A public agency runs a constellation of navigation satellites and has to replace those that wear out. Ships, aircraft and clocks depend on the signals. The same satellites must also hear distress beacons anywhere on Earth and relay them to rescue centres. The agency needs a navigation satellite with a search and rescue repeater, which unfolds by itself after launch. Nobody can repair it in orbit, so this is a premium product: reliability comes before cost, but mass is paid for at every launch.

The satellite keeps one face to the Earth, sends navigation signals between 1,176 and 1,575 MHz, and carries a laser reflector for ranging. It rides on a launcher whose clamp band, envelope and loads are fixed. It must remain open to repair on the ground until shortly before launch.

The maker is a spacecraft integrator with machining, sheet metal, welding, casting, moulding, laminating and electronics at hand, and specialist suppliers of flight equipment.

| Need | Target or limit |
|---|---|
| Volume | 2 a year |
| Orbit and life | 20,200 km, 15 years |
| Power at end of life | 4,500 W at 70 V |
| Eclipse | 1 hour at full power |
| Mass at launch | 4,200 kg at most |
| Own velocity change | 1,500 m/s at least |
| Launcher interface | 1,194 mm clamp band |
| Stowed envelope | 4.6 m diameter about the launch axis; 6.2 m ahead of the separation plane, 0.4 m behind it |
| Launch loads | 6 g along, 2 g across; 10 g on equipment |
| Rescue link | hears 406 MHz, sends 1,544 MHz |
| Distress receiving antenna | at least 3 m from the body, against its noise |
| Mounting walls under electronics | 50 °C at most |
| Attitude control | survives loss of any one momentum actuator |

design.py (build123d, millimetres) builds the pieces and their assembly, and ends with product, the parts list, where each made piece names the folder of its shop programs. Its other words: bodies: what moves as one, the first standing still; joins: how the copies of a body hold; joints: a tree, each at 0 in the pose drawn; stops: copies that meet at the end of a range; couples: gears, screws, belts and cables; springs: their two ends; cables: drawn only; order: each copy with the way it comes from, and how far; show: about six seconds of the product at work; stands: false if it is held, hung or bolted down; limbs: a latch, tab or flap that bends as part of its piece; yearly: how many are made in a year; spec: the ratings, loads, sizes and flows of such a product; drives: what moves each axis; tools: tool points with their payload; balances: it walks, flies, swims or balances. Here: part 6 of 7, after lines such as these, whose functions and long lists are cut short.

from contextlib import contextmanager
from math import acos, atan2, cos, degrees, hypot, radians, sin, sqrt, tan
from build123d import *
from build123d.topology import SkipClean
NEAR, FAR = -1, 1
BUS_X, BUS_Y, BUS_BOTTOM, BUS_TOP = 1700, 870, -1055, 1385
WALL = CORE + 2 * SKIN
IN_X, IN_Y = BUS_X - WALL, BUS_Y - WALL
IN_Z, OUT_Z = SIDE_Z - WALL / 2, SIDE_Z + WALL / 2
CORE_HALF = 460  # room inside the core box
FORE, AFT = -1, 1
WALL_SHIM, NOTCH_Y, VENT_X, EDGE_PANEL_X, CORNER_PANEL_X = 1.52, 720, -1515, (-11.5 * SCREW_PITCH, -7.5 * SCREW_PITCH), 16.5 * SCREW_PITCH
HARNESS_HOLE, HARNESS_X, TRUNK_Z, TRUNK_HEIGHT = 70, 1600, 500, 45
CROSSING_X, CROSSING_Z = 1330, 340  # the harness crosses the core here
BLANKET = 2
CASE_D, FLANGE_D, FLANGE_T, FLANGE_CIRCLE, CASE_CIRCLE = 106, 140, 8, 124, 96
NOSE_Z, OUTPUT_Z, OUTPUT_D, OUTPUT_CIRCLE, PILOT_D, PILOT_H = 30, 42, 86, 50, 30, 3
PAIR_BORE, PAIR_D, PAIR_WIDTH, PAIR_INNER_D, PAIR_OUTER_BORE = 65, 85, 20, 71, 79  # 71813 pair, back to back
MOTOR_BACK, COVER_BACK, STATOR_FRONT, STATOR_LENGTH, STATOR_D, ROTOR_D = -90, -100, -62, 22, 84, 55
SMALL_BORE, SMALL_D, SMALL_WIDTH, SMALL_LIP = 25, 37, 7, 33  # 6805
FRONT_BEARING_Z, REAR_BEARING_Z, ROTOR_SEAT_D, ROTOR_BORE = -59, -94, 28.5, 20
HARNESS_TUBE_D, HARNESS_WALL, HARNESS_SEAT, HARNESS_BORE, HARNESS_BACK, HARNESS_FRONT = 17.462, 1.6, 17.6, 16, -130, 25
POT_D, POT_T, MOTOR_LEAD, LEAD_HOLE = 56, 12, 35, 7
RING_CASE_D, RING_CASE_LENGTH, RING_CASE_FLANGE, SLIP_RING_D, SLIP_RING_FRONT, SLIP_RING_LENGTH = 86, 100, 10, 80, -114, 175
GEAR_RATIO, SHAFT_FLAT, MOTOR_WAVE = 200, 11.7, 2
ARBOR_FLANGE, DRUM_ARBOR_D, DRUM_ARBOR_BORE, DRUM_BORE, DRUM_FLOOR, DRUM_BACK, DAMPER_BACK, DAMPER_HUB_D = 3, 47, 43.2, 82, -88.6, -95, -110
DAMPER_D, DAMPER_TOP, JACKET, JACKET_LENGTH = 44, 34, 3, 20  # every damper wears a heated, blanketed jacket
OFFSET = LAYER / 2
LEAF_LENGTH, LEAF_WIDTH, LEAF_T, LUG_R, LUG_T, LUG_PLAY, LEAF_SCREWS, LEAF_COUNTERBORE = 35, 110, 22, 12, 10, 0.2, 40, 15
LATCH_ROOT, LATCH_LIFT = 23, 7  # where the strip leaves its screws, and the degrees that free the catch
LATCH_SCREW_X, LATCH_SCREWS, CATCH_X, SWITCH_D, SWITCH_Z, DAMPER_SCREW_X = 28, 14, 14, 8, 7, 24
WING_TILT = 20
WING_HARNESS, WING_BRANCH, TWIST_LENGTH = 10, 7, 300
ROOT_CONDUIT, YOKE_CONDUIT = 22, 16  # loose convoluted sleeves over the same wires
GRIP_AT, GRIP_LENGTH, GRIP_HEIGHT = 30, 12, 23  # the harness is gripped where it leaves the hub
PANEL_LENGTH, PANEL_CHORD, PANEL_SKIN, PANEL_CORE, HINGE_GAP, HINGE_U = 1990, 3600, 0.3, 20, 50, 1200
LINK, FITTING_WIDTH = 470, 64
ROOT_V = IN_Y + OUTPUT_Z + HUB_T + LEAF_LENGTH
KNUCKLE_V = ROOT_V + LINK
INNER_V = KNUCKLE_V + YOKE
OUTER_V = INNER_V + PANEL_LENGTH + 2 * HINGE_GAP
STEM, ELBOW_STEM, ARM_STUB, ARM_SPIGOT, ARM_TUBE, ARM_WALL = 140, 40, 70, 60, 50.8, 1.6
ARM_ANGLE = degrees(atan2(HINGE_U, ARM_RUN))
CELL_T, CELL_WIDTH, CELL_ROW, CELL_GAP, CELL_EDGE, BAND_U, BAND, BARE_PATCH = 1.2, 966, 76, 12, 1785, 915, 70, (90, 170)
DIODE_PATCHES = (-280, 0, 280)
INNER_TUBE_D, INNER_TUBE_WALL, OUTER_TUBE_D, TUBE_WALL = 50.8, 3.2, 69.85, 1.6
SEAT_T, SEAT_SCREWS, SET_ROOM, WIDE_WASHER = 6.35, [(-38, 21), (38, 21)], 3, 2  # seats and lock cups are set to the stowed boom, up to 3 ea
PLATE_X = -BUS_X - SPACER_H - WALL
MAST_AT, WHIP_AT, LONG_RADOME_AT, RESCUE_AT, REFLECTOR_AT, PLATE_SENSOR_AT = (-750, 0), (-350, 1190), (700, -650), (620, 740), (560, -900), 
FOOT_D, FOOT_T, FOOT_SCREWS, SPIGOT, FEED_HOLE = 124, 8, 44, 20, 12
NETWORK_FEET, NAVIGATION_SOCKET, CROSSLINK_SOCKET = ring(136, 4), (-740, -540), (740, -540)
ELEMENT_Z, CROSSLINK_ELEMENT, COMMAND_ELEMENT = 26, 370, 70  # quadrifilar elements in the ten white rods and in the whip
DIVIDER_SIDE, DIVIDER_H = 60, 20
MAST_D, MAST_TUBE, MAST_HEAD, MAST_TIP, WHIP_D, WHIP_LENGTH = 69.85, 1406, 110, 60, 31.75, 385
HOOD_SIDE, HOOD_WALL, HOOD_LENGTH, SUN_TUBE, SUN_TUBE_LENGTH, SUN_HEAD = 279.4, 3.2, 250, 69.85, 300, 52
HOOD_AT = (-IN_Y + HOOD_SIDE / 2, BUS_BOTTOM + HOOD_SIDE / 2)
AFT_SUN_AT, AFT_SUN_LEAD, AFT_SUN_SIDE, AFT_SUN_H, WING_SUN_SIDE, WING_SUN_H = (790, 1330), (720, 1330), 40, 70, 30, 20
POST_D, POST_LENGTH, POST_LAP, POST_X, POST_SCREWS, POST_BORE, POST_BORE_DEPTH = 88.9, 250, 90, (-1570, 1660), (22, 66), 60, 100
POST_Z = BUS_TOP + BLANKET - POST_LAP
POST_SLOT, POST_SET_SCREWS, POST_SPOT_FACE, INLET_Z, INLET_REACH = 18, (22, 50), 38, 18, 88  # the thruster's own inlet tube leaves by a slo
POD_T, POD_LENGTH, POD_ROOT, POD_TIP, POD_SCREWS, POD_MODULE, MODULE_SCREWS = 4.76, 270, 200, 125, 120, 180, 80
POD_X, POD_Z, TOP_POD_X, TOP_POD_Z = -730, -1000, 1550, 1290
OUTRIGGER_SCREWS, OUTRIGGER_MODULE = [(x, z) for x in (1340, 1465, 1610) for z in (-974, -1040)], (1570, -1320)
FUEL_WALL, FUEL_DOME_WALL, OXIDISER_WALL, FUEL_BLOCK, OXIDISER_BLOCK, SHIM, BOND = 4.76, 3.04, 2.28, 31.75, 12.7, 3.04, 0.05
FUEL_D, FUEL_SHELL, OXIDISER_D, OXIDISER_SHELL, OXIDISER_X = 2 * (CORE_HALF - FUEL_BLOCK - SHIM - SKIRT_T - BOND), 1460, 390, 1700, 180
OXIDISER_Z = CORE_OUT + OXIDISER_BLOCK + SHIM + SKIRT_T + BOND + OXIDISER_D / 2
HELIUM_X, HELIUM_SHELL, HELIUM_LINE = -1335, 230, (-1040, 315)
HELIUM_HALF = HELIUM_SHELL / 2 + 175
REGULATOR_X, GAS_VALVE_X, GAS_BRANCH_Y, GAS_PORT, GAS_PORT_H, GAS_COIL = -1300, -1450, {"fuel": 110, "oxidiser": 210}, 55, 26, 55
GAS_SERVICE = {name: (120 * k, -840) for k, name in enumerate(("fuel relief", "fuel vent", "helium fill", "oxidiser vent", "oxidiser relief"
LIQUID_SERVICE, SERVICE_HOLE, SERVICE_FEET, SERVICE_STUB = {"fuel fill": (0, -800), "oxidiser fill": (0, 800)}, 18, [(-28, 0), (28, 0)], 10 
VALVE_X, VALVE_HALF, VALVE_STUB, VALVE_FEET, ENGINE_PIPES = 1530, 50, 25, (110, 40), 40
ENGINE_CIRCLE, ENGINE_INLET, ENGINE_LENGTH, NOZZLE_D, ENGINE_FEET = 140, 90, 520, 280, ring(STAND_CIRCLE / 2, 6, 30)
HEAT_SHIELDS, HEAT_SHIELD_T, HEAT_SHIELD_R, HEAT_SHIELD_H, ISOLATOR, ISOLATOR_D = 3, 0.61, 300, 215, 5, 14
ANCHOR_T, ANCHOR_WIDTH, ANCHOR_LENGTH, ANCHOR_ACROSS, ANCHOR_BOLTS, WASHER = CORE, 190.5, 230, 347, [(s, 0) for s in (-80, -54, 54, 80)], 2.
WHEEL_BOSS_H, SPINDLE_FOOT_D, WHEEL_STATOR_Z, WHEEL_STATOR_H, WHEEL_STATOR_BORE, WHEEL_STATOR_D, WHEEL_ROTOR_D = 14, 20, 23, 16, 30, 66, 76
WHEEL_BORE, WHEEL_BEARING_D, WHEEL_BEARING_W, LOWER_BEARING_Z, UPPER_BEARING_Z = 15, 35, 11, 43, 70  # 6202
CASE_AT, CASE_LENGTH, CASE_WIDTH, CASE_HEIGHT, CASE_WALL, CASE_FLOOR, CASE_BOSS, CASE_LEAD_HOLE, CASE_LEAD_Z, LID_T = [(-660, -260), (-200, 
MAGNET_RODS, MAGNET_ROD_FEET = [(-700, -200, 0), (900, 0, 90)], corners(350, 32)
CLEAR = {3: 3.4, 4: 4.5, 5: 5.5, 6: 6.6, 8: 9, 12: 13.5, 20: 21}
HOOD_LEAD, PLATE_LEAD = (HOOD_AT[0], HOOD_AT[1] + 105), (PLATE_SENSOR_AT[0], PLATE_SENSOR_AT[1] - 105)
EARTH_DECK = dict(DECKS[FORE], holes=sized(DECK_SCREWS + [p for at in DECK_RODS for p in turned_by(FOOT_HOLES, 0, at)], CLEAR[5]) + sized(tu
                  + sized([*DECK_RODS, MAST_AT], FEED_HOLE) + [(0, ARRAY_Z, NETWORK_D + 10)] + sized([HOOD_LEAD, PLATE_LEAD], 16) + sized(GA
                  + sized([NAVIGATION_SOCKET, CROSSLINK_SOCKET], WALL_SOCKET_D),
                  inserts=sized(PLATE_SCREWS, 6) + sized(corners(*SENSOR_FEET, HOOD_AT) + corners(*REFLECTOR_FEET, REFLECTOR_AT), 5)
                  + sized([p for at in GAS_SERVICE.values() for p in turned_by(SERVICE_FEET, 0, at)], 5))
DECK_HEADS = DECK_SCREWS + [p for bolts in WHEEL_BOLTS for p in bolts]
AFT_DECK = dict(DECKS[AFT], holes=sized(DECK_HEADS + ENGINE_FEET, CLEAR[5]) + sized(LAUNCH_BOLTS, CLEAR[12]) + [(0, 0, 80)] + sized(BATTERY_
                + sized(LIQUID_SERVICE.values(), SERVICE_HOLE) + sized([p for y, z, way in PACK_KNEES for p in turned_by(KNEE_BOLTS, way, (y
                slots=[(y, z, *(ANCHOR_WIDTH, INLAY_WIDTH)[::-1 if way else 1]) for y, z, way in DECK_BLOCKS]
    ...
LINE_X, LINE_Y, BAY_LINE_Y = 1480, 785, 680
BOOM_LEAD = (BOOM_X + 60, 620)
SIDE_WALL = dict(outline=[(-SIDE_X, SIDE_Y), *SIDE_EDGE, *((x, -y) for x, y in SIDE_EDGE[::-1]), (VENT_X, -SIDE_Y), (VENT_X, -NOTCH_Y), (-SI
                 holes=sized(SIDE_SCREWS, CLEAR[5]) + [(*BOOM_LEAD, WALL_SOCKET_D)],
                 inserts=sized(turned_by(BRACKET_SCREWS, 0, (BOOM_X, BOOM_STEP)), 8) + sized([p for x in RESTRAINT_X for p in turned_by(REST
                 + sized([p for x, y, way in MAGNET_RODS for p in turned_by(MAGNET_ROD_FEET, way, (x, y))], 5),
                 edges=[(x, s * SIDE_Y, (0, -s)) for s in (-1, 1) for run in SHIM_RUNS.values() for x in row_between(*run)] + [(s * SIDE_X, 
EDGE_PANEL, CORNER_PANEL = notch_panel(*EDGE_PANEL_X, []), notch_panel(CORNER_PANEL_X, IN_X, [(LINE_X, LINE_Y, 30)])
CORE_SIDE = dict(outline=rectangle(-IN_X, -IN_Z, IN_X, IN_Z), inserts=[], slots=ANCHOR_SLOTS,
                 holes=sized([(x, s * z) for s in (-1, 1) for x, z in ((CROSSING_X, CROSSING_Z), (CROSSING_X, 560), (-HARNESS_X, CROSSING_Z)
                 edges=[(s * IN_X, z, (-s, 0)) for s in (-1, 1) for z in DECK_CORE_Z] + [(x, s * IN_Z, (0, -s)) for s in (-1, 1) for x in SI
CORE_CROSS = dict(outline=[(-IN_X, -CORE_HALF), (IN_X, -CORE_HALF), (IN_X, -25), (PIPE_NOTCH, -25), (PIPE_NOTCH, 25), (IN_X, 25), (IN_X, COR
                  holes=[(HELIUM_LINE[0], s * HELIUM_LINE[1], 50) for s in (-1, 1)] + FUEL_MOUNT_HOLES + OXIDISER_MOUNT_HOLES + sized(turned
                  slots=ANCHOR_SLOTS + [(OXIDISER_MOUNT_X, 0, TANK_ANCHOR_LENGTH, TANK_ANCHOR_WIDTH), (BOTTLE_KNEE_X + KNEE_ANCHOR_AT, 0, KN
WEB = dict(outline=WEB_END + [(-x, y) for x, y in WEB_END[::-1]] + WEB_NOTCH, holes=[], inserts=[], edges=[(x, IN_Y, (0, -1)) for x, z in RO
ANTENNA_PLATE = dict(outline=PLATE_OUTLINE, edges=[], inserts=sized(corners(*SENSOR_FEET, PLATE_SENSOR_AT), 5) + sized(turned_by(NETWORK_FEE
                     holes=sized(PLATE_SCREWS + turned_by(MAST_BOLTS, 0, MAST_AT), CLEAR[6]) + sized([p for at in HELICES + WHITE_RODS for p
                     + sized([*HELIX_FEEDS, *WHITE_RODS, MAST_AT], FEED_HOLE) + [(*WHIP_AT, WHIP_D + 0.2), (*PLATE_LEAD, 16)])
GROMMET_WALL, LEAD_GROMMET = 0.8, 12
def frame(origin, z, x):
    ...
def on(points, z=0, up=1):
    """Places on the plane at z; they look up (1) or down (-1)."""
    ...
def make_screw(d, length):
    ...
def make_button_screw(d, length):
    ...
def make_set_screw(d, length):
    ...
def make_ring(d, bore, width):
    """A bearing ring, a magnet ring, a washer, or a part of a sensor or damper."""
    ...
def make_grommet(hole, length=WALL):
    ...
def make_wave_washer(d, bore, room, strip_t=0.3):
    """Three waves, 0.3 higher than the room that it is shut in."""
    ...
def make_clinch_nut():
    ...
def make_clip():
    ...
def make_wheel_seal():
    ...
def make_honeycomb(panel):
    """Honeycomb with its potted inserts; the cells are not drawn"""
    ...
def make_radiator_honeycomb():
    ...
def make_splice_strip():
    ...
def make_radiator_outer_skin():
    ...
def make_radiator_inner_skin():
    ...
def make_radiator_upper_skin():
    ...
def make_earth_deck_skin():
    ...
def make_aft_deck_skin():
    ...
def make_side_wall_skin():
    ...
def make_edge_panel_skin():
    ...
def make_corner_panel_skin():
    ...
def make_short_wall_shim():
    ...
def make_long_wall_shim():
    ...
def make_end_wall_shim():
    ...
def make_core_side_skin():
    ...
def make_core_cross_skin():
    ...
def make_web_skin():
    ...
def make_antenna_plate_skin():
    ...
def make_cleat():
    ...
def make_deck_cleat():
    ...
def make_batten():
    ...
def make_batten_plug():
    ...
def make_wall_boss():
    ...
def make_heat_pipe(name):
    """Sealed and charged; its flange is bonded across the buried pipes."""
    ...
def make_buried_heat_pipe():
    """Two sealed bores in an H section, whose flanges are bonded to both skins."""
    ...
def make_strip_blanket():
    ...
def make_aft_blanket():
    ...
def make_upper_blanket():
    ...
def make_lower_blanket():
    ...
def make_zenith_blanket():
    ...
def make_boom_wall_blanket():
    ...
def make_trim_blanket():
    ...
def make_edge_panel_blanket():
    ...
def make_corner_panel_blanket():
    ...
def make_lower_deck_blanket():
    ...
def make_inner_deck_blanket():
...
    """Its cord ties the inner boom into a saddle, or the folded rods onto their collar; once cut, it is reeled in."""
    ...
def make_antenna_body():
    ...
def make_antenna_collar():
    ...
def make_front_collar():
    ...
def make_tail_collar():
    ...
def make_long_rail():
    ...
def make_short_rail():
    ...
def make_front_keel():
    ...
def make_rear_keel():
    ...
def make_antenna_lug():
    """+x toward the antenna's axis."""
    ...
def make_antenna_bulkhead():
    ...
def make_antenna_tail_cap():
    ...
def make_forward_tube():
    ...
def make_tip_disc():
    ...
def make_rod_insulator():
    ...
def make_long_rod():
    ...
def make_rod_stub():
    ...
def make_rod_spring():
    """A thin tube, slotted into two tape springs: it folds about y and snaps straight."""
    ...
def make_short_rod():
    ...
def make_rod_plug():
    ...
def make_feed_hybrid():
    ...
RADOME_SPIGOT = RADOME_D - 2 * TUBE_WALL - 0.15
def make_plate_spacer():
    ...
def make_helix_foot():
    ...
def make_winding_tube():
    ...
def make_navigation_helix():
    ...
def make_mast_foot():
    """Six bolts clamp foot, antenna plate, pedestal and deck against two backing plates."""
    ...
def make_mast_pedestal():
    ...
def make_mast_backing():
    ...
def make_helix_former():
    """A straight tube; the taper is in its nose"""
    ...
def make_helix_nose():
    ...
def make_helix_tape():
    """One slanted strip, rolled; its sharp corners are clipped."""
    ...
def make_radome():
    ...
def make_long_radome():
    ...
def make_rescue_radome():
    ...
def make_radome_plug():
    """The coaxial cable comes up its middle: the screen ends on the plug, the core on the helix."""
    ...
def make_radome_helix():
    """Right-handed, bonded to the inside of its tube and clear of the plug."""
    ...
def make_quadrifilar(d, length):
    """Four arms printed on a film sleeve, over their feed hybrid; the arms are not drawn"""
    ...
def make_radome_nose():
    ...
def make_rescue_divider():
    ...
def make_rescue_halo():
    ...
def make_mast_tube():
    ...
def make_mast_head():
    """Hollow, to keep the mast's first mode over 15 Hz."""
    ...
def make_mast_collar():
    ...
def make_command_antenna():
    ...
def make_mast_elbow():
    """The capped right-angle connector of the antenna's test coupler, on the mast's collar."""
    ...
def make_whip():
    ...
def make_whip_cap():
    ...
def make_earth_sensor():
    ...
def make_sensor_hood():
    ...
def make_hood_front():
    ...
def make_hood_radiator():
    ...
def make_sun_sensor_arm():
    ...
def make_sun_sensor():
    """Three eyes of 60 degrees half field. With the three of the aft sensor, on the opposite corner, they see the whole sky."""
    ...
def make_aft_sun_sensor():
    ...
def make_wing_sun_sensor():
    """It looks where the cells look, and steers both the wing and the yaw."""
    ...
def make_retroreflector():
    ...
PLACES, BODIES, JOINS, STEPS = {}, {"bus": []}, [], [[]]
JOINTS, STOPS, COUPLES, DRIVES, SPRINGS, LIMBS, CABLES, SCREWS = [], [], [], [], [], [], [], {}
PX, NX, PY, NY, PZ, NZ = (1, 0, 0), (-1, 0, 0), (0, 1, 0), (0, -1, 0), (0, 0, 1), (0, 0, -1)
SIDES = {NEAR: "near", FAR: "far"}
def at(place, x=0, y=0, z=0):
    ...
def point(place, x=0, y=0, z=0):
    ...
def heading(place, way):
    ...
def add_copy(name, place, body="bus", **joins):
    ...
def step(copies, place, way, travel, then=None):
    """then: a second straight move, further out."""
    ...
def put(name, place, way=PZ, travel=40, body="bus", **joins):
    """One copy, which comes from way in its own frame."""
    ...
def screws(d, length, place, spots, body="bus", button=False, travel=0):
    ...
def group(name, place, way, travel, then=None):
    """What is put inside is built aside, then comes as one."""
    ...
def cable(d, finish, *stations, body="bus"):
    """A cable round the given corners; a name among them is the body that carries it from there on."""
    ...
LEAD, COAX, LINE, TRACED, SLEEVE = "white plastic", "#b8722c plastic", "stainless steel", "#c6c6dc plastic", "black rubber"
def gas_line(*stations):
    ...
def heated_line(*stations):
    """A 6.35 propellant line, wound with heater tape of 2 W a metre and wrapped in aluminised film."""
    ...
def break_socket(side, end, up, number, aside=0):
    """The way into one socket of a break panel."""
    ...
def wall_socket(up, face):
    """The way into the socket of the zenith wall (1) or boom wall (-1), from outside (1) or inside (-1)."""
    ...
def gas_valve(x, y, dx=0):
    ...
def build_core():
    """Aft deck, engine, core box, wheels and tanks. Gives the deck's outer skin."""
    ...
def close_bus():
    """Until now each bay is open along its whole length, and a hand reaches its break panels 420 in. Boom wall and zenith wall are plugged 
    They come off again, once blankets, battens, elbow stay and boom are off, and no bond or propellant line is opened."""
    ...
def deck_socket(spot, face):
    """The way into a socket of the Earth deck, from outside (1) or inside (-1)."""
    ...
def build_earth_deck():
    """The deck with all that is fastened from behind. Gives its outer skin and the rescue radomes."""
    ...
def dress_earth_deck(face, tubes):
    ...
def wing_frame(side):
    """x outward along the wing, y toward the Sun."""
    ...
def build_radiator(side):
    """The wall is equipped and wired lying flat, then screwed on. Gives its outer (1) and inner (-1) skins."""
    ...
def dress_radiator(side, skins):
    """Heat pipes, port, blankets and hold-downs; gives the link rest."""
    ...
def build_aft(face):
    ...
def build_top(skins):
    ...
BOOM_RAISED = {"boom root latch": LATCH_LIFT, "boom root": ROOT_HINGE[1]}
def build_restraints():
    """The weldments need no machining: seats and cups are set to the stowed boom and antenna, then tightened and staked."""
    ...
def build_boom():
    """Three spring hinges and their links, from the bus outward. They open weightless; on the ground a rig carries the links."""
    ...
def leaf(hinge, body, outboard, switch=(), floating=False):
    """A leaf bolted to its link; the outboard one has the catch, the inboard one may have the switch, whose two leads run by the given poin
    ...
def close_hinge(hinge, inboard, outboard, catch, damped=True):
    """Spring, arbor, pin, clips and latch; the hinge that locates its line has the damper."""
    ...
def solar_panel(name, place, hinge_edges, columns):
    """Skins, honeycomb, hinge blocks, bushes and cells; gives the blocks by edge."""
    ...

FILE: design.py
def build_wing(side, rest):
    name = SIDES[side]
    hub, link, yoke, inner, outer = (f"{name} {part}" for part in ("hub", "link", "yoke", "inner panel", "outer panel"))
    wing = wing_frame(side)
    plane = wing * Rot(-90, 0, 0)  # x outward, y along the chord, z toward the Sun
    line = lambda v, fold, stations: [wing * Pos(v, fold * OFFSET, u) * Rot(90 - 90 * fold, 0, 0) for u in stations]
    (root,), (knuckle,) = line(ROOT_V, 1, [0]), line(KNUCKLE_V, -1, [0])
    first, second = line(INNER_V, 1, (-HINGE_U, HINGE_U)), line(OUTER_V, -1, (-HINGE_U, HINGE_U))
    seat, slot = wing * frame((IN_Y + OUTPUT_Z, 0, 0), PX, PY), IN_Y + OUTPUT_Z + GRIP_HEIGHT
    spot = lambda v, u, n=0: at(plane, v, side * u, n)  # u runs down the chord
    to_harness = lambda v, n: [at(plane, v - LATCH_SCREW_X, HINGE_U - 100, n), at(plane, v - LATCH_SCREW_X, BAND_U, -70)]
    put("Cable grip", seat, body=hub, glue=put("Wing hub", seat, body=hub))
    screws(6, 20, seat, on(OUTPUT_BOLTS, 10), hub)
    root_in = leaf(root, hub, False, [spot(slot + 15, 80, -68)])
    with group(link, wing, PX, 40):
        beam = put("Root link", plane * Pos(ROOT_V + LEAF_LENGTH, 0), body=link)
        root_out, knuckle_in = leaf(root, link, True), leaf(knuckle, link, False, [spot(KNUCKLE_V - LATCH_SCREW_X, 80, 21), spot(KNUCKLE_V - 70, 46)])
    root_latch = close_hinge(root, hub, link, root_out[1])
    fork = plane * Pos(KNUCKLE_V + LEAF_LENGTH + STEM, 0)
    with group(yoke, wing, PX, 40):
        apex, elbows = put("Yoke apex", fork * Pos(-STEM, 0), body=yoke), []
        eye = fork * Pos(-STEM / 2, side * (FITTING_WIDTH - 16 - WING_SUN_SIDE) / 2, OFFSET - 1)
        put("Wing sun sensor", eye, body=yoke, glue=apex)
        for s in (-1, 1):
            along = fork * Rot(0, 0, s * ARM_ANGLE)
            arm = put("Yoke arm", along * frame((ARM_STUB, 0, 0), PX, PY), PZ, 70, yoke, glue=apex)
            end = plane * Pos(INNER_V - LEAF_LENGTH, s * HINGE_U) * (Rot(0, 0, 180) if s > 0 else Rot(0, 180, 0))
            elbows += step([add_copy("Yoke elbow", end, yoke, glue=arm)], along, PX, 70)
        knuckle_out, first_in = leaf(knuckle, yoke, True), [leaf(hinge, yoke, False, lead) for hinge, lead in zip(first, (to_harness(INNER_V, -21), ()))]
    knuckle_latch = close_hinge(knuckle, link, yoke, knuckle_out[1])
    banded, middle = ("Inner cell module", "Edge cell module"), HINGE_GAP + PANEL_LENGTH / 2
    with group(inner, wing, PX, 40):
        inner_blocks = solar_panel(inner, plane * Pos(INNER_V + middle, 0), (-1, 1), (banded, ["Full cell module"]))
        first_out, second_in = [leaf(hinge, inner, True, floating=hinge is first[1]) for hinge in first], [leaf(hinge, inner, False, lead) for hinge, lead in zip(second, (to_harness(OUTER_V, 21), ()))]
    first_latch = [close_hinge(hinge, yoke, inner, catch, hinge is first[0]) for hinge, (_, catch) in zip(first, first_out)][0]
    with group(outer, wing, PX, 40):
        outer_blocks = solar_panel(outer, plane * Pos(OUTER_V + middle, 0), (-1,), (["Split cell module"], banded))
        second_out = [leaf(hinge, outer, True, floating=hinge is second[1]) for hinge in second]
    second_latch = [close_hinge(hinge, inner, outer, catch, hinge is second[0]) for hinge, (_, catch) in zip(second, second_out)][0]
    stow = {f"{name} wing": WING_TILT - 90, **BOOM_RAISED}
    lifted = {limb["name"]: LATCH_LIFT for limb in LIMBS[-6:]}
    for joint, hinge, parent, child, angle, latch, butts, folded, after in (
            ("root", root, hub, link, 90, root_latch, (root_in, root_out), [beam, rest], stow),
            ("knuckle", knuckle, link, yoke, 180, knuckle_latch, (knuckle_in, knuckle_out), [beam, apex], {**stow, f"{name} root": 90}),
            ("inner hinge", first[0], yoke, inner, 180, first_latch, (first_in[0], first_out[0]), [elbows[0], inner_blocks[-1][0]], {f"{name} outer hinge": 180}),
            ("outer hinge", second[0], inner, outer, 180, second_latch, (second_in[0], second_out[0]), [inner_blocks[1][0], outer_blocks[-1][0]], {})):
        JOINTS.append({"name": f"{name} {joint}", "type": "hinge", "on": parent, "moves": child, "at": point(hinge), "axis": heading(hinge, PZ), "range": [0, angle], "holds_by": latch, "after": {**lifted, **after}})
        STOPS.extend([{"joint": f"{name} {joint}", "at": 0, "between": [butts[0][0], butts[1][0]]}, {"joint": f"{name} {joint}", "at": angle, "between": folded}])
    cable(WING_HARNESS, SLEEVE, spot(IN_Y + SLIP_RING_FRONT - 60, 0), spot(slot, 0), spot(slot, 0, -68), spot(slot + 15, 80, -68), body=hub)
    cable(ROOT_CONDUIT, SLEEVE, spot(slot + 15, 80, -68), spot(ROOT_V - 10, 170, -20), link, spot(ROOT_V + 30, 310), spot(ROOT_V + 150, 330), spot(ROOT_V + 130, 46), spot(KNUCKLE_V - 70, 46), body=hub)
    jacket = lambda hinge: [at(hinge, 0, 0, LEAF_WIDTH / 2 + DAMPER_TOP + JACKET + run) for run in (0, 15)]
    back, behind, run = -OFFSET - 10, -PANEL_CORE / 2 - PANEL_SKIN - WING_BRANCH / 2 - 0.5, KNUCKLE_V + LEAF_LENGTH + STEM
    cable(2, LEAD, *jacket(root), spot(ROOT_V + 130, -side * 70, OFFSET + 6), spot(ROOT_V + 170, 46, OFFSET + 6), spot(ROOT_V + 220, 46), body=link)  # each heater's pair
    cable(2, LEAD, *jacket(knuckle), spot(run + 10, side * 100, back), body=yoke)
    cable(2, LEAD, *jacket(first[0]), spot(INNER_V + 35, side * (BAND_U + 80), behind), spot(INNER_V + 45, side * (BAND_U - TWIST_LENGTH), behind), body=inner)
    cable(2, LEAD, *jacket(second[0]), spot(OUTER_V + 150, side * (HINGE_U + 100), behind), spot(OUTER_V + 150, side * BAND_U, behind), body=outer)
    cable(2, LEAD, at(eye, 0, 0, -WING_SUN_H), at(eye, 0, 0, -32), at(eye, 35, 0, -32), at(eye, 35, 0, 7), spot(run - 35, 60, OFFSET + 6), spot(run + 12, 60, back), body=yoke)
    for s in (-1, 1):  # at both panel lines a branch runs along the hinges' axis, so that folding only twists it
        band, lane = s * BAND_U, s * (BAND_U - TWIST_LENGTH)
        cable(YOKE_CONDUIT, SLEEVE, spot(KNUCKLE_V - 130, 46, 0) if s > 0 else spot(KNUCKLE_V - 130, -42, 0), spot(KNUCKLE_V - 20, s * 250), yoke, spot(KNUCKLE_V + 150, s * 250, back), spot(run + 20, s * 20, back),
              spot(run + BAND_U / tan(radians(ARM_ANGLE)), band, back), spot(INNER_V - 260, band, back), spot(INNER_V - 100, band), body=link)
        cable(WING_BRANCH, SLEEVE, spot(INNER_V - 100, band), spot(INNER_V, band, OFFSET), inner, spot(INNER_V, lane, OFFSET), spot(INNER_V + 20, lane, behind), spot(OUTER_V - 120, lane, behind),
              spot(OUTER_V, lane, -OFFSET), outer, spot(OUTER_V, band, -OFFSET), spot(OUTER_V + 120, band, behind), spot(OUTER_V + PANEL_LENGTH, band, behind), body=yoke)


def lay_leads():
    """What crosses the core: harness, antenna feeds and leads. Each ends in a keyed plug."""
    cable(22, LEAD, *break_socket(NEAR, AFT, 1, 0)[::-1], (CROSSING_X, -570, CROSSING_Z), (CROSSING_X, 570, CROSSING_Z), *break_socket(FAR, AFT, 1, 0))
    for side, spot in ((NEAR, NAVIGATION_SOCKET), (FAR, CROSSLINK_SOCKET)):
        cable(5, COAX, *break_socket(side, FORE, -1, 0)[::-1], (60 - IN_X, side * 640, spot[1]), *deck_socket(spot, -1))
    y, z = AFT_SUN_LEAD
    cable(3, LEAD, (BUS_X + 25, AFT_SUN_AT[0] - AFT_SUN_SIDE / 2, z), (BUS_X + 25, y, z), (IN_X - 18, y, z), (IN_X - 18, 660, OUT_Z + 8), (BOOM_LEAD[0] + 90, 660, OUT_Z + 8), *wall_socket(1, 1))
    cable(5, LEAD, (-BUS_X - 60, HOOD_AT[0], HOOD_AT[1] + 70), (-BUS_X - 60, *HOOD_LEAD), (-HARNESS_X, *HOOD_LEAD), *break_socket(NEAR, FORE, -1, 1))
    cable(5, LEAD, (PLATE_X - 60, PLATE_LEAD[0], PLATE_SENSOR_AT[1] - 70), (PLATE_X - 60, *PLATE_LEAD), (-1630, *PLATE_LEAD), (-HARNESS_X, -330, 850), (-HARNESS_X, -620, 850), *break_socket(NEAR, FORE, 1, 1))
    x = 18 - HARNESS_X
    cable(5, COAX, (DIVIDER_H - IN_X, *RESCUE_AT), (x, *RESCUE_AT), (x, 540, CROSSING_Z), (x, 380, CROSSING_Z), (-1450, 250, 250), (-1450, -250, -250), (x, -380, -CROSSING_Z), (x, -540, -CROSSING_Z), *break_socket(NEAR, FORE, -1, 2))
    sun, under, over = (SUN_TUBE / 2 - IN_Y, BUS_BOTTOM - SUN_TUBE / 2), -OUT_Z - 25, OUT_Z + 34
    cable(3, LEAD, (-BUS_X + 120 - SUN_TUBE_LENGTH, *sun), (-1580, *sun), (-1580, -700, under), (12 - IN_X, -600, under), (12 - IN_X, BOOM_LEAD[1], under), *wall_socket(-1, 1))
    for x, y, way in MAGNET_RODS:
        end = Pos(x, y, over) * Rot(0, 0, way + 180 * (x < 0))
        cable(4, LEAD, at(end, 550), at(end, 620), *wall_socket(1, 1))
    cable(6, LEAD, (VALVE_X - 25, VALVE_FEET[0] - 25, 0), (VALVE_X - 25, 200, 0), (CROSSING_X, 260, CROSSING_Z))
    cable(4, LEAD, (VALVE_X + VALVE_HALF, 0, 28), (ENGINE_X + 20 - ENGINE_INLET, 0, 28))
    for k, y in enumerate((HELIUM_LINE[1], *GAS_BRANCH_Y.values()), -1):
        coil, x, z = gas_valve(GAS_VALVE_X, y) + Vector(0, 0, GAS_COIL), -18 - HARNESS_X, 5 * k - CROSSING_Z
        cable(3, LEAD, coil, (GAS_VALVE_X, y, z), (x, -380, z), (x, -540, z), *break_socket(NEAR, FORE, -1, 3, 5 * k))


def lay_gas_lines():
    """Bottles, latch valve, regulator; then for fuel and oxidiser each a latch valve, a double check valve and the tanks, with a vent and a relief valve."""
    (x, y), high, behind = HELIUM_LINE, -300, 45 - IN_X
    regulator = lambda dx: [(REGULATOR_X + dx, y, z) for z in (high, 75 - CORE_HALF)]
    service = lambda name: [(depth, *GAS_SERVICE[name]) for depth in (behind, SERVICE_STUB - IN_X)]
    port = lambda valve_x, valve_y, way: [gas_valve(valve_x, valve_y, way * (GAS_PORT + run)) for run in (30, 0)]
    nose, inlet = HELIUM_X - HELIUM_HALF, 2 * OXIDISER_X - OXIDISER_OUTLET
    supply, fuel, oxidiser = (x - 10, y, -200), (-FUEL_OUTLET - 60, 0, 0), (x + 10, y, -250)  # tees
    for up in (1, -1):
        z = up * OXIDISER_Z
        gas_line((nose, 0, z), (nose - 28, 0, z), (nose - 28, y, z), (x - 10, y, z), supply)
        gas_line(oxidiser, (x + 10, y, z - up * 40), (inlet - 45, 0, z), (inlet, 0, z))
    gas_line((nose - 28, 60, -OXIDISER_Z), *service("helium fill"))
    gas_line(supply, (GAS_VALVE_X - GAS_PORT - 30, y, supply[2]), *port(GAS_VALVE_X, y, -1))
    gas_line(gas_valve(GAS_VALVE_X, y, GAS_PORT), gas_valve(GAS_VALVE_X, y, GAS_PORT + 22), (GAS_VALVE_X + GAS_PORT + 15, y, high), *regulator(-32))
    for branch in GAS_BRANCH_Y.values():
        gas_line(*regulator(32)[::-1], (REGULATOR_X + 32, branch, high), (GAS_VALVE_X - GAS_PORT - 30, branch, high), *port(GAS_VALVE_X, branch, -1))
        gas_line(gas_valve(GAS_VALVE_X, branch, GAS_PORT), gas_valve(REGULATOR_X, branch, -GAS_PORT))
    gas_line(*port(REGULATOR_X, GAS_BRANCH_Y["fuel"], 1)[::-1], (fuel[0], 0, -200), fuel, (-FUEL_OUTLET, 0, 0))
    gas_line(*port(REGULATOR_X, GAS_BRANCH_Y["oxidiser"], 1)[::-1], oxidiser)
    z = -OXIDISER_Z - 25
    for name, s, start in (("fuel", -1, [(fuel[0], 0, -120), (x, -y, -350), (x, -y, z)]), ("oxidiser", 1, [(x + 10, y, -560), (x + 10, y + 25, z), (x - 80, y, z)])):
        gas_line(*start, (behind + 40, s * y, z), (behind + 40, s * y, z - 60), *service(f"{name} relief"))
        gas_line((behind + 90, s * y, z), (behind + 20, s * 200, z - 40), *service(f"{name} vent"))


def lay_propellant_lines():
    """Fill lines and thruster lines. The thrusters' valve and heater leads lie under the wrap of their lines."""
    for y, z in LIQUID_SERVICE.values():
        up = z / abs(z)
        heated_line((VALVE_X + VALVE_HALF, -45, up * 35), (IN_X - 55, -45, up * 35), (IN_X - 55, y, up * 200), (IN_X - 55, y, z), (IN_X - SERVICE_STUB, y, z))
    for side in SIDES:
        bay, riser, pods, edge = (LINE_X, side * BAY_LINE_Y), (LINE_X, side * LINE_Y), side * (IN_Y - POD_T - 50), side * (BUS_Y - WALL / 2)
        for up in (1, -1):
            z = up * (CROSSING_Z - 22)
            heated_line((VALVE_X - VALVE_HALF, side * 50, up * 25), (CROSSING_X, side * 150, z), (CROSSING_X, side * 560, z), (*bay, up * 420), (*bay, up * 740), (*riser, up * 860), (*riser, up * 1100))
            cable(3, LEAD, (*bay, up * 470), *break_socket(side, AFT, up, 2, 10))  # supply of the heater tape
        heated_line((*riser, -1100), (OUTRIGGER_MODULE[0], pods, -1170), (OUTRIGGER_MODULE[0], pods, OUTRIGGER_MODULE[1] + 85))
        aft, fore, under = CORNER_PANEL_X + 25, EDGE_PANEL_X[1] - 30, BUS_BOTTOM - 6  # along the radiator's edge, out of the boom wall's way
        heated_line((*riser, under), (aft, riser[1], under), (aft, edge, under), (fore, edge, under), (fore, pods, under), (POD_X, pods, -1040), (POD_X, pods, POD_Z - POD_MODULE + 85))
    heated_line((LINE_X, LINE_Y, 1100), (TOP_POD_X, IN_Y - POD_T - 50, 1280), (TOP_POD_X, IN_Y - POD_T - 50, TOP_POD_Z + POD_MODULE - 85))
    weld, z, edge, over = INLET_REACH - BUS_Y - BLANKET, POST_Z + POST_LENGTH - POST_BORE_DEPTH + INLET_Z, WALL / 2 - BUS_Y, BUS_TOP + BLANKET + 6
    fore, aft = ([(x, weld + run, z) for run in (45, 0)] for x in POST_X)
    heated_line((LINE_X, -LINE_Y, 1100), (LINE_X, -LINE_Y, over + 30), (POST_X[1] - 60, weld + 45, over + 30), *aft)
    heated_line((LINE_X, -LINE_Y, over), (LINE_X - 100, edge, over), (VENT_X - 8, edge, over), (VENT_X - 12, weld + 45, over), *fore)


aft_face = build_core()
earth_deck = build_earth_deck()
radiator_skins = {side: build_radiator(side) for side in SIDES}
build_aft(aft_face)
close_bus()
dress_earth_deck(*earth_deck)
rests = {side: dress_radiator(side, radiator_skins[side][1]) for side in SIDES}
build_top([radiator_skins[side][1][1] for side in SIDES])
build_restraints()
build_boom()
for side in SIDES:
    build_wing(side, rests[side])
lay_leads()
lay_gas_lines()
lay_propellant_lines()


def copies(name, piece):
    return [place * piece for place in PLACES[name]]


if __name__ == "__main__":
    assembly = Compound(children=[
        *copies("Aft deck skin", make_aft_deck_skin()),  # Aft deck skin
        *copies("Aft deck honeycomb", make_honeycomb(AFT_DECK)),  # Aft deck honeycomb
        *copies("Deck block", make_deck_block()),  # Deck block
        *copies("Knee anchor", make_knee_anchor()),  # Knee anchor
        *copies("Inner deck blanket", make_inner_deck_blanket()),  # Inner deck blanket
        *copies("Lower deck blanket", make_lower_deck_blanket()),  # Lower deck blanket
        *copies("Upper deck blanket", make_upper_deck_blanket()),  # Upper deck blanket
        *copies("Service valve", make_deck_valve(24, 50)),  # Service valve
        *copies("Relief valve", make_deck_valve(36, 60)),  # Relief valve
        *copies("Grommet 16", make_grommet(16)),  # Grommet 16
        *copies("Grommet 24", make_grommet(24)),  # Grommet 24
        *copies("Valve module", make_valve_module()),  # Valve module
        *copies("Main engine", make_main_engine()),  # Main engine
        *copies("Engine pipe", make_engine_pipe()),  # Engine pipe
        *copies("Engine stand", make_engine_stand()),  # Engine stand
        *copies("Heat shield", make_heat_shield()),  # Heat shield
        *copies("Engine isolator", make_ring(ISOLATOR_D, CLEAR[6], ISOLATOR)),  # Engine isolator

        *copies("Fuel pipe", make_fuel_pipe()),  # Fuel pipe
        *copies("Oxidiser pipe", make_oxidiser_pipe()),  # Oxidiser pipe
        *copies("Wheel base", make_wheel_base()),  # Wheel base
        *copies("Wheel spindle", make_wheel_spindle()),  # Wheel spindle
        *copies("Wheel stator", make_stator(WHEEL_STATOR_D, WHEEL_STATOR_BORE, WHEEL_STATOR_H)),  # Wheel stator
        *copies("Wheel socket", make_wheel_socket()),  # Wheel socket
        *copies("Wheel board", make_wheel_board()),  # Wheel board
        *copies("Wheel hub", make_wheel_hub()),  # Wheel hub
        *copies("Wheel bearing inner ring", make_ring(21.4, WHEEL_BORE, WHEEL_BEARING_W)),  # Wheel bearing inner ring
        *copies("Wheel bearing outer ring", make_ring(WHEEL_BEARING_D, 21.9, WHEEL_BEARING_W)),  # Wheel bearing outer ring
        *copies("Wheel magnet ring", make_ring(WHEEL_ROTOR_D, WHEEL_STATOR_D + 1, WHEEL_STATOR_H)),  # Wheel magnet ring
        *copies("Flywheel", make_flywheel()),  # Flywheel
        *copies("Bearing spacer", make_bearing_spacer()),  # Bearing spacer
        *copies("Wheel vent", make_wheel_vent()),  # Wheel vent
        *copies("Trim screw", make_set_screw(5, 6)),  # Trim screw
        *copies("Preload washer", make_preload_washer()),  # Preload washer
        *copies("Wheel seal", make_wheel_seal()),  # Wheel seal
        *copies("Wheel cover", make_wheel_cover()),  # Wheel cover
        *copies("Wheel stand", make_wheel_stand()),  # Wheel stand
        *copies("Wheel stand web", make_wheel_stand_web()),  # Wheel stand web
        *copies("Clinch nut", make_clinch_nut()),  # Clinch nut
        *copies("Core side skin", make_core_side_skin()),  # Core side skin
        *copies("Core side honeycomb", make_honeycomb(CORE_SIDE)),  # Core side honeycomb
        *copies("Grommet 70", make_grommet(HARNESS_HOLE)),  # Grommet 70
        *copies("Core cross skin", make_core_cross_skin()),  # Core cross skin
        *copies("Core cross honeycomb", make_honeycomb(CORE_CROSS)),  # Core cross honeycomb
        *copies("Ring anchor", make_ring_anchor()),  # Ring anchor
        *copies("Tank anchor", make_tank_anchor()),  # Tank anchor
        *copies("Cleat", make_cleat()),  # Cleat
        *copies("Pressure regulator", make_pressure_regulator()),  # Pressure regulator
        *copies("Helium valve", make_gas_valve(GAS_COIL)),  # Helium valve
        *copies("Check valve", make_gas_valve()),  # Check valve
        *copies("Fuel shell", make_fuel_shell()),  # Fuel shell
        *copies("Fuel dome", make_fuel_dome()),  # Fuel dome
        *copies("Tank boss", make_tank_boss()),  # Tank boss
        *copies("Fuel frame", make_fuel_frame()),  # Fuel frame
        *copies("Fuel cushion", make_cushion(FUEL_D)),  # Fuel cushion
        *copies("Fuel skirt", make_fuel_skirt()),  # Fuel skirt
        *copies("Nut bar", make_nut_bar()),  # Nut bar
        *copies("Fuel block", make_fuel_block()),  # Fuel block
        *copies("Mount shim", make_mount_shim()),  # Mount shim
        *copies("Fuel vane", make_fuel_vane()),  # Fuel vane
        *copies("Propellant trap", make_propellant_trap()),  # Propellant trap
        *copies("Fuel heater", make_tank_heater(FUEL_D)),  # Fuel heater
        *copies("Oxidiser heater", make_tank_heater(OXIDISER_D)),  # Oxidiser heater
        *copies("Oxidiser shell", make_oxidiser_shell()),  # Oxidiser shell
        *copies("Oxidiser dome", make_oxidiser_dome()),  # Oxidiser dome
        *copies("Oxidiser frame", make_oxidiser_frame()),  # Oxidiser frame
        *copies("Oxidiser cushion", make_cushion(OXIDISER_D)),  # Oxidiser cushion
        *copies("Oxidiser skirt", make_oxidiser_skirt()),  # Oxidiser skirt
        *copies("Oxidiser block", make_oxidiser_block()),  # Oxidiser block
        *copies("Helium bottle", make_helium_bottle()),  # Helium bottle
        *copies("Bottle knee", make_bottle_knee()),  # Bottle knee
        *copies("Web skin", make_web_skin()),  # Web skin
        *copies("Web honeycomb", make_honeycomb(WEB)),  # Web honeycomb
        *copies("Side wall skin", make_side_wall_skin()),  # Side wall skin
        *copies("Side wall honeycomb", make_honeycomb(SIDE_WALL)),  # Side wall honeycomb
        *copies("Edge panel skin", make_edge_panel_skin()),  # Edge panel skin
        *copies("Edge panel honeycomb", make_honeycomb(EDGE_PANEL)),  # Edge panel honeycomb
        *copies("Edge panel blanket", make_edge_panel_blanket()),  # Edge panel blanket
        *copies("Corner panel skin", make_corner_panel_skin()),  # Corner panel skin
        *copies("Corner panel honeycomb", make_honeycomb(CORNER_PANEL)),  # Corner panel honeycomb
        *copies("Corner panel blanket", make_corner_panel_blanket()),  # Corner panel blanket
        *copies("Short wall shim", make_short_wall_shim()),  # Short wall shim
        *copies("Long wall shim", make_long_wall_shim()),  # Long wall shim
        *copies("End wall shim", make_end_wall_shim()),  # End wall shim
        *copies("Grommet 30", make_grommet(30)),  # Grommet 30
        *copies("Wall socket", make_wall_socket()),  # Wall socket
        *copies("Magnet rod", make_magnet_rod()),  # Magnet rod
        *copies("Boom wall blanket", make_boom_wall_blanket()),  # Boom wall blanket
        *copies("Earth deck skin", make_earth_deck_skin()),  # Earth deck skin
        *copies("Earth deck honeycomb", make_honeycomb(EARTH_DECK)),  # Earth deck honeycomb
        *copies("Beam network", make_beam_network()),  # Beam network
        *copies("Radome plug", make_radome_plug()),  # Radome plug
        *copies("Radome helix", make_radome_helix()),  # Radome helix
        *copies("Radome nose", make_radome_nose()),  # Radome nose
        *copies("Rescue nose", make_radome_nose()),  # Rescue nose
        *copies("Rescue divider", make_rescue_divider()),  # Rescue divider
        *copies("Deck cleat", make_deck_cleat()),  # Deck cleat
        *copies("Long radome", make_long_radome()),  # Long radome
        *copies("Rescue radome", make_rescue_radome()),  # Rescue radome
        *copies("Retroreflector", make_retroreflector()),  # Retroreflector
        *copies("Earth sensor", make_earth_sensor()),  # Earth sensor
        *copies("Sensor hood", make_sensor_hood()),  # Sensor hood
        *copies("Hood front", make_hood_front()),  # Hood front
        *copies("Hood radiator", make_hood_radiator()),  # Hood radiator
        *copies("Sun sensor arm", make_sun_sensor_arm()),  # Sun sensor arm
        *copies("Sun sensor", make_sun_sensor()),  # Sun sensor
        *copies("Aft sun sensor", make_aft_sun_sensor()),  # Aft sun sensor
        *copies("Wing sun sensor", make_wing_sun_sensor()),  # Wing sun sensor
        *copies("Plate spacer", make_plate_spacer()),  # Plate spacer
        *copies("Antenna plate skin", make_antenna_plate_skin()),  # Antenna plate skin
        *copies("Antenna plate honeycomb", make_honeycomb(ANTENNA_PLATE)),  # Antenna plate honeycomb
        *copies("Grommet 12", make_grommet(FEED_HOLE)),  # Grommet 12
        *copies("Helix foot", make_helix_foot()),  # Helix foot
        *copies("Winding tube", make_winding_tube()),  # Winding tube
        *copies("Navigation helix", make_navigation_helix()),  # Navigation helix
        *copies("Helix former", make_helix_former()),  # Helix former
        *copies("Helix tape", make_helix_tape()),  # Helix tape
        *copies("Helix nose", make_helix_nose()),  # Helix nose
        *copies("Mast foot", make_mast_foot()),  # Mast foot
        *copies("Mast pedestal", make_mast_pedestal()),  # Mast pedestal
        *copies("Mast backing", make_mast_backing()),  # Mast backing
        *copies("Mast collar", make_mast_collar()),  # Mast collar
        *copies("Mast tube", make_mast_tube()),  # Mast tube
        *copies("Mast head", make_mast_head()),  # Mast head
        *copies("Command antenna", make_command_antenna()),  # Command antenna
        *copies("Mast elbow", make_mast_elbow()),  # Mast elbow
        *copies("Radome", make_radome()),  # Radome
        *copies("Crosslink element", make_quadrifilar(RADOME_SPIGOT, CROSSLINK_ELEMENT)),  # Crosslink element
        *copies("Whip", make_whip()),  # Whip
        *copies("Command element", make_quadrifilar(WHIP_D - 2 * TUBE_WALL - 0.15, COMMAND_ELEMENT)),  # Command element
        *copies("Whip cap", make_whip_cap()),  # Whip cap
        *copies("Rescue halo", make_rescue_halo()),  # Rescue halo
        *copies("Radiator honeycomb", make_radiator_honeycomb()),  # Radiator honeycomb
        *copies("Radiator inner skin", make_radiator_inner_skin()),  # Radiator inner skin
        *copies("Radiator upper skin", make_radiator_upper_skin()),  # Radiator upper skin
        *copies("Radiator outer skin", make_radiator_outer_skin()),  # Radiator outer skin
        *copies("Splice strip", make_splice_strip()),  # Splice strip
        *copies("Buried heat pipe", make_buried_heat_pipe()),  # Buried heat pipe
        *copies("Break panel", make_break_panel()),  # Break panel
        *copies("Bearing housing", make_bearing_housing()),  # Bearing housing
        *copies("Output bearing inner ring", make_ring(PAIR_INNER_D + 3.8, PAIR_BORE, PAIR_WIDTH)),  # Output bearing inner ring
        *copies("Output bearing outer ring", make_ring(PAIR_D, PAIR_OUTER_BORE - 3.8, PAIR_WIDTH)),  # Output bearing outer ring
        *copies("Bearing retainer", make_bearing_retainer()),  # Bearing retainer
        *copies("Output shaft", make_output_shaft()),  # Output shaft
        *copies("Harness tube", make_harness_tube()),  # Harness tube
        *copies("Bearing clamp", make_bearing_clamp()),  # Bearing clamp
        *copies("Flexspline", make_flexspline()),  # Flexspline
        *copies("Circular spline", make_circular_spline()),  # Circular spline
        *copies("Motor housing", make_motor_housing()),  # Motor housing
        *copies("Motor bearing inner ring", make_ring(28.8, SMALL_BORE, SMALL_WIDTH)),  # Motor bearing inner ring
        *copies("Motor bearing outer ring", make_ring(SMALL_D, 29.2, SMALL_WIDTH)),  # Motor bearing outer ring
        *copies("Stepper stator", make_stator(STATOR_D - 0.05, ROTOR_D + 0.6, STATOR_LENGTH)),  # Stepper stator
        *copies("Rotor shaft", make_rotor_shaft()),  # Rotor shaft
        *copies("Stepper rotor", make_ring(ROTOR_D, ROTOR_SEAT_D + 0.05, STATOR_LENGTH)),  # Stepper rotor
        *copies("Wave generator", make_wave_generator()),  # Wave generator
        *copies("Motor wave washer", make_wave_washer(SMALL_D - 0.5, 30, MOTOR_WAVE)),  # Motor wave washer
        *copies("Motor cover", make_motor_cover()),  # Motor cover
        *copies("Grommet 7", make_grommet(LEAD_HOLE, LEAD_GROMMET)),  # Grommet 7
        *copies("Potentiometer case", make_ring(POT_D, 30, POT_T)),  # Potentiometer case
        *copies("Potentiometer wiper", make_ring(29.8, HARNESS_SEAT, POT_T)),  # Potentiometer wiper
        *copies("Slip ring housing", make_slip_ring_housing()),  # Slip ring housing
        *copies("Slip ring stator", make_slip_ring_stator()),  # Slip ring stator
        *copies("Slip ring rotor", make_slip_ring_rotor()),  # Slip ring rotor
        *copies("L-band transmitter", make_unit("L-band transmitter")),  # L-band transmitter
        *copies("Triplexer", make_unit("Triplexer")),  # Triplexer
        *copies("Crosslink transponder", make_unit("Crosslink transponder")),  # Crosslink transponder
        *copies("Rescue repeater", make_unit("Rescue repeater")),  # Rescue repeater
        *copies("Burst detector processor", make_unit("Burst detector processor")),  # Burst detector processor
        *copies("Command transponder", make_unit("Command transponder")),  # Command transponder
        *copies("Remote terminal", make_unit("Remote terminal")),  # Remote terminal
        *copies("Power converter", make_unit("Power converter")),  # Power converter
        *copies("Pod plate", make_pod_plate()),  # Pod plate
        *copies("Thruster pair", make_thruster_pair()),  # Thruster pair
        *copies("Outrigger", make_outrigger()),  # Outrigger
        *copies("Outrigger rib", make_outrigger_rib()),  # Outrigger rib
        *copies("Rubidium clock", make_unit("Rubidium clock")),  # Rubidium clock
        *copies("Mission data unit", make_unit("Mission data unit")),  # Mission data unit
        *copies("Computer", make_unit("Computer")),  # Computer
        *copies("Gyro unit", make_unit("Gyro unit")),  # Gyro unit
        *copies("Power regulator", make_unit("Power regulator")),  # Power regulator
        *copies("Arming unit", make_unit("Arming unit")),  # Arming unit
        *copies("Heater controller", make_unit("Heater controller")),  # Heater controller
        *copies("Drive case", make_drive_case()),  # Drive case
        *copies("Case grommet", make_grommet(CASE_LEAD_HOLE, CASE_WALL)),  # Case grommet
        *copies("Drive board", make_drive_board()),  # Drive board
        *copies("Drive lid", make_drive_lid()),  # Drive lid
        *copies("Battery radiator", make_battery_radiator()),  # Battery radiator
        *copies("Mirror sheet", make_mirror_sheet()),  # Mirror sheet
        *copies("Battery cell", make_battery_cell()),  # Battery cell
        *copies("Cell sleeve", make_cell_sleeve()),  # Cell sleeve
        *copies("Battery fuse", make_battery_fuse()),  # Battery fuse
        *copies("Battery knee", make_battery_knee()),  # Battery knee
        *copies("Battery blanket", make_battery_blanket()),  # Battery blanket
        *copies("Battery end blanket", make_battery_end_blanket()),  # Battery end blanket
        *copies("Cell retainer", make_cell_retainer()),  # Cell retainer
        *copies("Battery heater", make_battery_heater()),  # Battery heater
        *copies("Launch foot", make_launch_foot()),  # Launch foot
        *copies("Launch shell", make_launch_shell()),  # Launch shell
        *copies("Shell strap", make_shell_strap()),  # Shell strap
        *copies("Launch lip", make_launch_lip()),  # Launch lip
        *copies("Plume shield", make_plume_shield()),  # Plume shield
        *copies("Large thruster", make_large_thruster()),  # Large thruster
        *copies("Long heat pipe", make_heat_pipe("Long heat pipe")),  # Long heat pipe
        *copies("Middle heat pipe", make_heat_pipe("Middle heat pipe")),  # Middle heat pipe
        *copies("Short heat pipe", make_heat_pipe("Short heat pipe")),  # Short heat pipe
        *copies("Port cover", make_port_cover()),  # Port cover
        *copies("Port ring", make_port_ring()),  # Port ring
        *copies("Strip blanket", make_strip_blanket()),  # Strip blanket
        *copies("Aft blanket", make_aft_blanket()),  # Aft blanket
        *copies("Trim blanket", make_trim_blanket()),  # Trim blanket
        *copies("Upper blanket", make_upper_blanket()),  # Upper blanket
        *copies("Lower blanket", make_lower_blanket()),  # Lower blanket
        *copies("Wall boss", make_wall_boss()),  # Wall boss
        *copies("Tripod", make_tripod()),  # Tripod
        *copies("Release nut", make_release_nut()),  # Release nut
        *copies("Hold-down cup", make_hold_down_cup()),  # Hold-down cup
        *copies("Link rest", make_link_rest()),  # Link rest
        *copies("Zenith blanket", make_zenith_blanket()),  # Zenith blanket
        *copies("Batten", make_batten()),  # Batten
        *copies("Batten plug", make_batten_plug()),  # Batten plug
        *copies("Post washer", make_ring(22, CLEAR[6], WIDE_WASHER)),  # Post washer
        *copies("Thruster post", make_thruster_post()),  # Thruster post
        *copies("Small thruster", make_small_thruster()),  # Small thruster
        *copies("Restraint base", make_restraint_base()),  # Restraint base
        *copies("Restraint strut", make_restraint_strut()),  # Restraint strut
        *copies("Restraint head", make_restraint_head()),  # Restraint head
        *copies("Restraint saddle", make_restraint_saddle()),  # Restraint saddle
        *copies("Aft saddle", make_aft_saddle()),  # Aft saddle
        *copies("Elbow stay", make_elbow_stay()),  # Elbow stay
        *copies("Elbow saddle", make_elbow_saddle()),  # Elbow saddle
        *copies("Boom seat", make_boom_seat()),  # Boom seat
        *copies("Lock pad", make_lock_pad()),  # Lock pad
        *copies("Lock shim", make_lock_shim()),  # Lock shim
        *copies("Lock cup", make_lock_cup()),  # Lock cup
        *copies("Lock actuator", make_lock_actuator()),  # Lock actuator
        *copies("Lock cone", make_lock_cone()),  # Lock cone
        *copies("Strap release", make_strap_release()),  # Strap release
        *copies("Bracket base", make_bracket_base()),  # Bracket base
        *copies("Bracket plate", make_bracket_plate()),  # Bracket plate
        *copies("Bracket gusset", make_bracket_gusset()),  # Bracket gusset
        *copies("Snubber", make_snubber()),  # Snubber
        *copies("Drum arbor", make_drum_arbor()),  # Drum arbor
        *copies("Drum spring", make_drum_spring()),  # Drum spring
        *copies("Drum sleeve", make_drum_sleeve()),  # Drum sleeve
        *copies("Drum heater", make_ring(CASE_D - 1 + 2 * JACKET, CASE_D - 1 + 2 * BOND, DRUM_BACK - DAMPER_BACK)),  # Drum heater
        *copies("Spring drum", make_spring_drum()),  # Spring drum
        *copies("Drum damper case", make_drum_damper_case()),  # Drum damper case
        *copies("Drum damper rotor", make_ring(DAMPER_HUB_D, HARNESS_SEAT, DRUM_BACK - DAMPER_BACK - 1)),  # Drum damper rotor
        *copies("Tube grommet", make_grommet(HARNESS_TUBE_D - 2 * HARNESS_WALL, LEAD_GROMMET)),  # Tube grommet
        *copies("Stop post", make_stop_post()),  # Stop post
        *copies("Inner boom tube", make_inner_boom_tube()),  # Inner boom tube
        *copies("Inner cable clamp", make_cable_clamp(INNER_TUBE_D)),  # Inner cable clamp
        *copies("Inner boom plug", make_inner_boom_plug()),  # Inner boom plug
        *copies("Output paddle", make_output_paddle()),  # Output paddle
        *copies("Elbow paddle", make_elbow_paddle()),  # Elbow paddle
        *copies("Hinge latch", make_hinge_latch()),  # Hinge latch
        *copies("Outer boom tube", make_outer_boom_tube()),  # Outer boom tube
        *copies("Outer cable clamp", make_cable_clamp(OUTER_TUBE_D)),  # Outer cable clamp
        *copies("Outer boom plug", make_outer_boom_plug()),  # Outer boom plug
        *copies("Wrist paddle", make_wrist_paddle()),  # Wrist paddle
        *copies("Antenna body", make_antenna_body()),  # Antenna body
        *copies("Feed hybrid", make_feed_hybrid()),  # Feed hybrid
        *copies("Antenna tail cap", make_antenna_tail_cap()),  # Antenna tail cap
        *copies("Forward tube", make_forward_tube()),  # Forward tube
        *copies("Antenna bulkhead", make_antenna_bulkhead()),  # Antenna bulkhead
        *copies("Tip disc", make_tip_disc()),  # Tip disc
        *copies("Front collar", make_front_collar()),  # Front collar
        *copies("Tail collar", make_tail_collar()),  # Tail collar
        *copies("Front keel", make_front_keel()),  # Front keel
        *copies("Rear keel", make_rear_keel()),  # Rear keel
        *copies("Long rail", make_long_rail()),  # Long rail
        *copies("Short rail", make_short_rail()),  # Short rail
        *copies("Antenna collar", make_antenna_collar()),  # Antenna collar
        *copies("Antenna lug", make_antenna_lug()),  # Antenna lug
        *copies("Rod insulator", make_rod_insulator()),  # Rod insulator
        *copies("Rod stub", make_rod_stub()),  # Rod stub
        *copies("Rod spring", make_rod_spring()),  # Rod spring
        *copies("Long rod", make_long_rod()),  # Long rod
        *copies("Rod plug", make_rod_plug()),  # Rod plug
        *copies("Short rod", make_short_rod()),  # Short rod
        *copies("Wing hub", make_wing_hub()),  # Wing hub
        *copies("Cable grip", make_cable_grip()),  # Cable grip
        *copies("Hinge leaf", make_hinge_leaf()),  # Hinge leaf
        *copies("Floating leaf", make_floating_leaf()),  # Floating leaf
        *copies("Latch switch", make_latch_switch()),  # Latch switch
        *copies("Root link", make_root_link()),  # Root link
        *copies("Hinge spring", make_hinge_spring()),  # Hinge spring
        *copies("Spring arbor", make_spring_arbor()),  # Spring arbor
        *copies("Hinge pin", make_hinge_pin()),  # Hinge pin
        *copies("Hinge clip", make_clip()),  # Hinge clip
        *copies("Damper case", make_damper_case()),  # Damper case
        *copies("Damper rotor", make_damper_rotor()),  # Damper rotor
        *copies("Damper heater", make_damper_heater()),  # Damper heater
        *copies("Yoke apex", make_yoke_apex()),  # Yoke apex
        *copies("Yoke arm", make_yoke_arm()),  # Yoke arm
        *copies("Yoke elbow", make_yoke_elbow()),  # Yoke elbow
        *copies("Panel skin", make_panel_skin()),  # Panel skin
        *copies("Inner panel honeycomb", make_panel_honeycomb((-1, 1))),  # Inner panel honeycomb
        *copies("Hinge block", make_hinge_block()),  # Hinge block
        *copies("Panel bush", make_panel_bush()),  # Panel bush
        *copies("Tie bolt", make_tie_bolt()),  # Tie bolt
        *copies("Inner cell module", make_cell_module(BAND / 2, BAND_U - BAND / 2)),  # Inner cell module
        *copies("Edge cell module", make_cell_module(BAND_U + BAND / 2, CELL_EDGE)),  # Edge cell module
        *copies("Full cell module", make_cell_module(CELL_GAP / 2, CELL_EDGE, True, DIODE_PATCHES)),  # Full cell module
        *copies("Outer panel honeycomb", make_panel_honeycomb((-1,))),  # Outer panel honeycomb
        *copies("Split cell module", make_cell_module(BAND / 2, CELL_EDGE, True)),  # Split cell module
        *copies("Button screw M4x8", make_button_screw(4, 8)),  # Button screw M4x8
        *copies("Button screw M5x12", make_button_screw(5, 12)),  # Button screw M5x12
        *copies("Button screw M5x16", make_button_screw(5, 16)),  # Button screw M5x16
        *copies("Button screw M5x25", make_button_screw(5, 25)),  # Button screw M5x25
        *copies("Button screw M5x35", make_button_screw(5, 35)),  # Button screw M5x35
        *copies("Button screw M5x40", make_button_screw(5, 40)),  # Button screw M5x40
        *copies("Button screw M6x16", make_button_screw(6, 16)),  # Button screw M6x16
        *copies("Button screw M6x20", make_button_screw(6, 20)),  # Button screw M6x20
        *copies("Button screw M8x20", make_button_screw(8, 20)),  # Button screw M8x20
        *copies("Cap screw M3x6", make_screw(3, 6)),  # Cap screw M3x6
        *copies("Cap screw M4x8", make_screw(4, 8)),  # Cap screw M4x8
        *copies("Cap screw M4x10", make_screw(4, 10)),  # Cap screw M4x10
        *copies("Cap screw M4x12", make_screw(4, 12)),  # Cap screw M4x12
        *copies("Cap screw M4x16", make_screw(4, 16)),  # Cap screw M4x16
        *copies("Cap screw M4x30", make_screw(4, 30)),  # Cap screw M4x30
        *copies("Cap screw M4x80", make_screw(4, 80)),  # Cap screw M4x80
        *copies("Cap screw M5x12", make_screw(5, 12)),  # Cap screw M5x12
        *copies("Cap screw M5x16", make_screw(5, 16)),  # Cap screw M5x16
        *copies("Cap screw M5x20", make_screw(5, 20)),  # Cap screw M5x20
        *copies("Cap screw M5x30", make_screw(5, 30)),  # Cap screw M5x30
        *copies("Cap screw M6x12", make_screw(6, 12)),  # Cap screw M6x12
        *copies("Cap screw M6x20", make_screw(6, 20)),  # Cap screw M6x20
        *copies("Cap screw M6x25", make_screw(6, 25)),  # Cap screw M6x25
        *copies("Cap screw M6x30", make_screw(6, 30)),  # Cap screw M6x30
        *copies("Cap screw M6x45", make_screw(6, 45)),  # Cap screw M6x45
        *copies("Cap screw M6x65", make_screw(6, 65)),  # Cap screw M6x65
        *copies("Cap screw M6x100", make_screw(6, 100)),  # Cap screw M6x100
        *copies("Cap screw M8x30", make_screw(8, 30)),  # Cap screw M8x30
        *copies("Cap screw M12x60", make_screw(12, 60)),  # Cap screw M12x60
        *copies("Cap screw M12x80", make_screw(12, 80)),  # Cap screw M12x80
        *copies("Washer M12", make_ring(24, 13, WASHER)),  # Washer M12
    ])

AL, AL75, AL52, AL356, SS, TI = "aluminium 6061-T6", "aluminium 7075-T6", "aluminium 5052-H32", "aluminium A356", "stainless steel 304", "titanium grade 2"
GREY, SILVER, GOLD, ORANGE, BLACK, WHITE, BARE, STEEL = "#74818a paint", "#c6c6dc paint", "#b9792b paint", "#e88a1c paint", "#15161a paint", "#e4e4ee paint", "aluminium", "stainless steel"
MADE = {
    (AL, GREY): ["Radiator outer skin", "Radiator upper skin", "Port cover", "Hood radiator"],
    (AL, "#55544f paint"): ["Earth deck skin"],
    (AL, "#a5a39d paint"): ["Antenna plate skin", "Hood front", "Link rest"],
    (AL, BARE): ["Radiator inner skin", "Aft deck skin", "Side wall skin", "Core side skin", "Core cross skin", "Web skin", "Cleat", "Fuel block", "Oxidiser block", "Ring anchor", "Plate spacer", "Wheel base", "Drive lid", "Drive case",
                 "Antenna bulkhead", "Antenna tail cap", "Helix foot", "Mast foot", "Bearing housing", "Bearing retainer", "Motor housing", "Motor cover", "Slip ring housing", "Drum arbor", "Spring drum",
                 "Deck block", "Deck cleat", "Splice strip", "Batten", "Batten plug", "Mount shim", "Mast pedestal", "Mast backing", "Tank anchor", "Knee anchor", "Battery knee", "Bottle knee",
                 "Edge panel skin", "Corner panel skin", "Short wall shim", "Long wall shim", "End wall shim", "Lock shim"],
    (AL356, GOLD): ["Tripod"],
    (AL, GOLD): ["Hold-down cup", "Launch foot", "Launch lip", "Tip disc", "Wall boss", "Snubber"],
    (AL, "#6b5a44 paint"): ["Port ring"],
    (AL, ORANGE): ["Mast tube", "Mast head"],
    (AL, "#7c1216 paint"): ["Sensor hood"],
    (AL, SILVER): ["Thruster post", "Pod plate", "Outrigger", "Outrigger rib", "Bracket plate", "Bracket base", "Bracket gusset", "Elbow paddle", "Wrist paddle", "Output paddle", "Inner boom plug", "Outer boom plug", "Inner boom tube", "Outer boom tube"],
    (AL, WHITE): ["Restraint base", "Restraint strut", "Restraint head", "Restraint saddle", "Antenna body", "Antenna collar", "Front collar", "Antenna lug", "Forward tube", "Long rod", "Rod stub", "Short rod",
                  "Sun sensor arm", "Radome plug", "Rescue halo", "Rod plug", "Aft saddle", "Tail collar", "Front keel", "Rear keel", "Long rail", "Short rail", "Elbow saddle", "Boom seat", "Lock pad"],
    (AL, BLACK): ["Panel skin", "Yoke arm", "Yoke apex", "Yoke elbow", "Root link", "Wing hub", "Hinge block", "Panel bush"],
    (AL75, "black anodised aluminium"): ["Hinge leaf", "Floating leaf", "Spring arbor"],
    (AL52, GOLD): ["Launch shell", "Shell strap"],
    (AL52, WHITE): ["Elbow stay"],
    (AL52, ORANGE): ["Battery radiator"],
    (AL52, "#98938a paint"): ["Plume shield"],
    (AL52, BARE): ["Fuel frame", "Oxidiser frame", "Cell retainer", "Engine stand", "Wheel stand", "Wheel stand web"],
    (TI, STEEL): ["Fuel shell", "Oxidiser shell", "Oxidiser dome", "Tank boss", "Fuel pipe", "Engine pipe", "Oxidiser pipe", "Fuel vane", "Fuel skirt", "Oxidiser skirt", "Nut bar"],
    (SS, STEEL): ["Flywheel", "Harness tube", "Wheel cover", "Heat shield"],
    ("stainless steel 303", STEEL): ["Wheel spindle", "Wheel hub", "Stop post", "Preload washer", "Bearing spacer", "Output shaft", "Bearing clamp", "Rotor shaft", "Lock cup"],
    ("stainless steel 420", STEEL): ["Hinge pin"],
    ("spring steel", "blackened steel"): ["Hinge spring", "Drum spring"],
    ("stainless spring steel 301", STEEL): ["Hinge latch"],
    ("PET", "#e88a1c plastic"): ["Helix tape"],
    ("PTFE", "white plastic"): ["Drum sleeve"],
    ("copper", "copper"): ["Radome helix", "Navigation helix"],
    ("phenolic laminate", "#1d130c plastic"): ["Helix former", "Winding tube", "Rod insulator"],
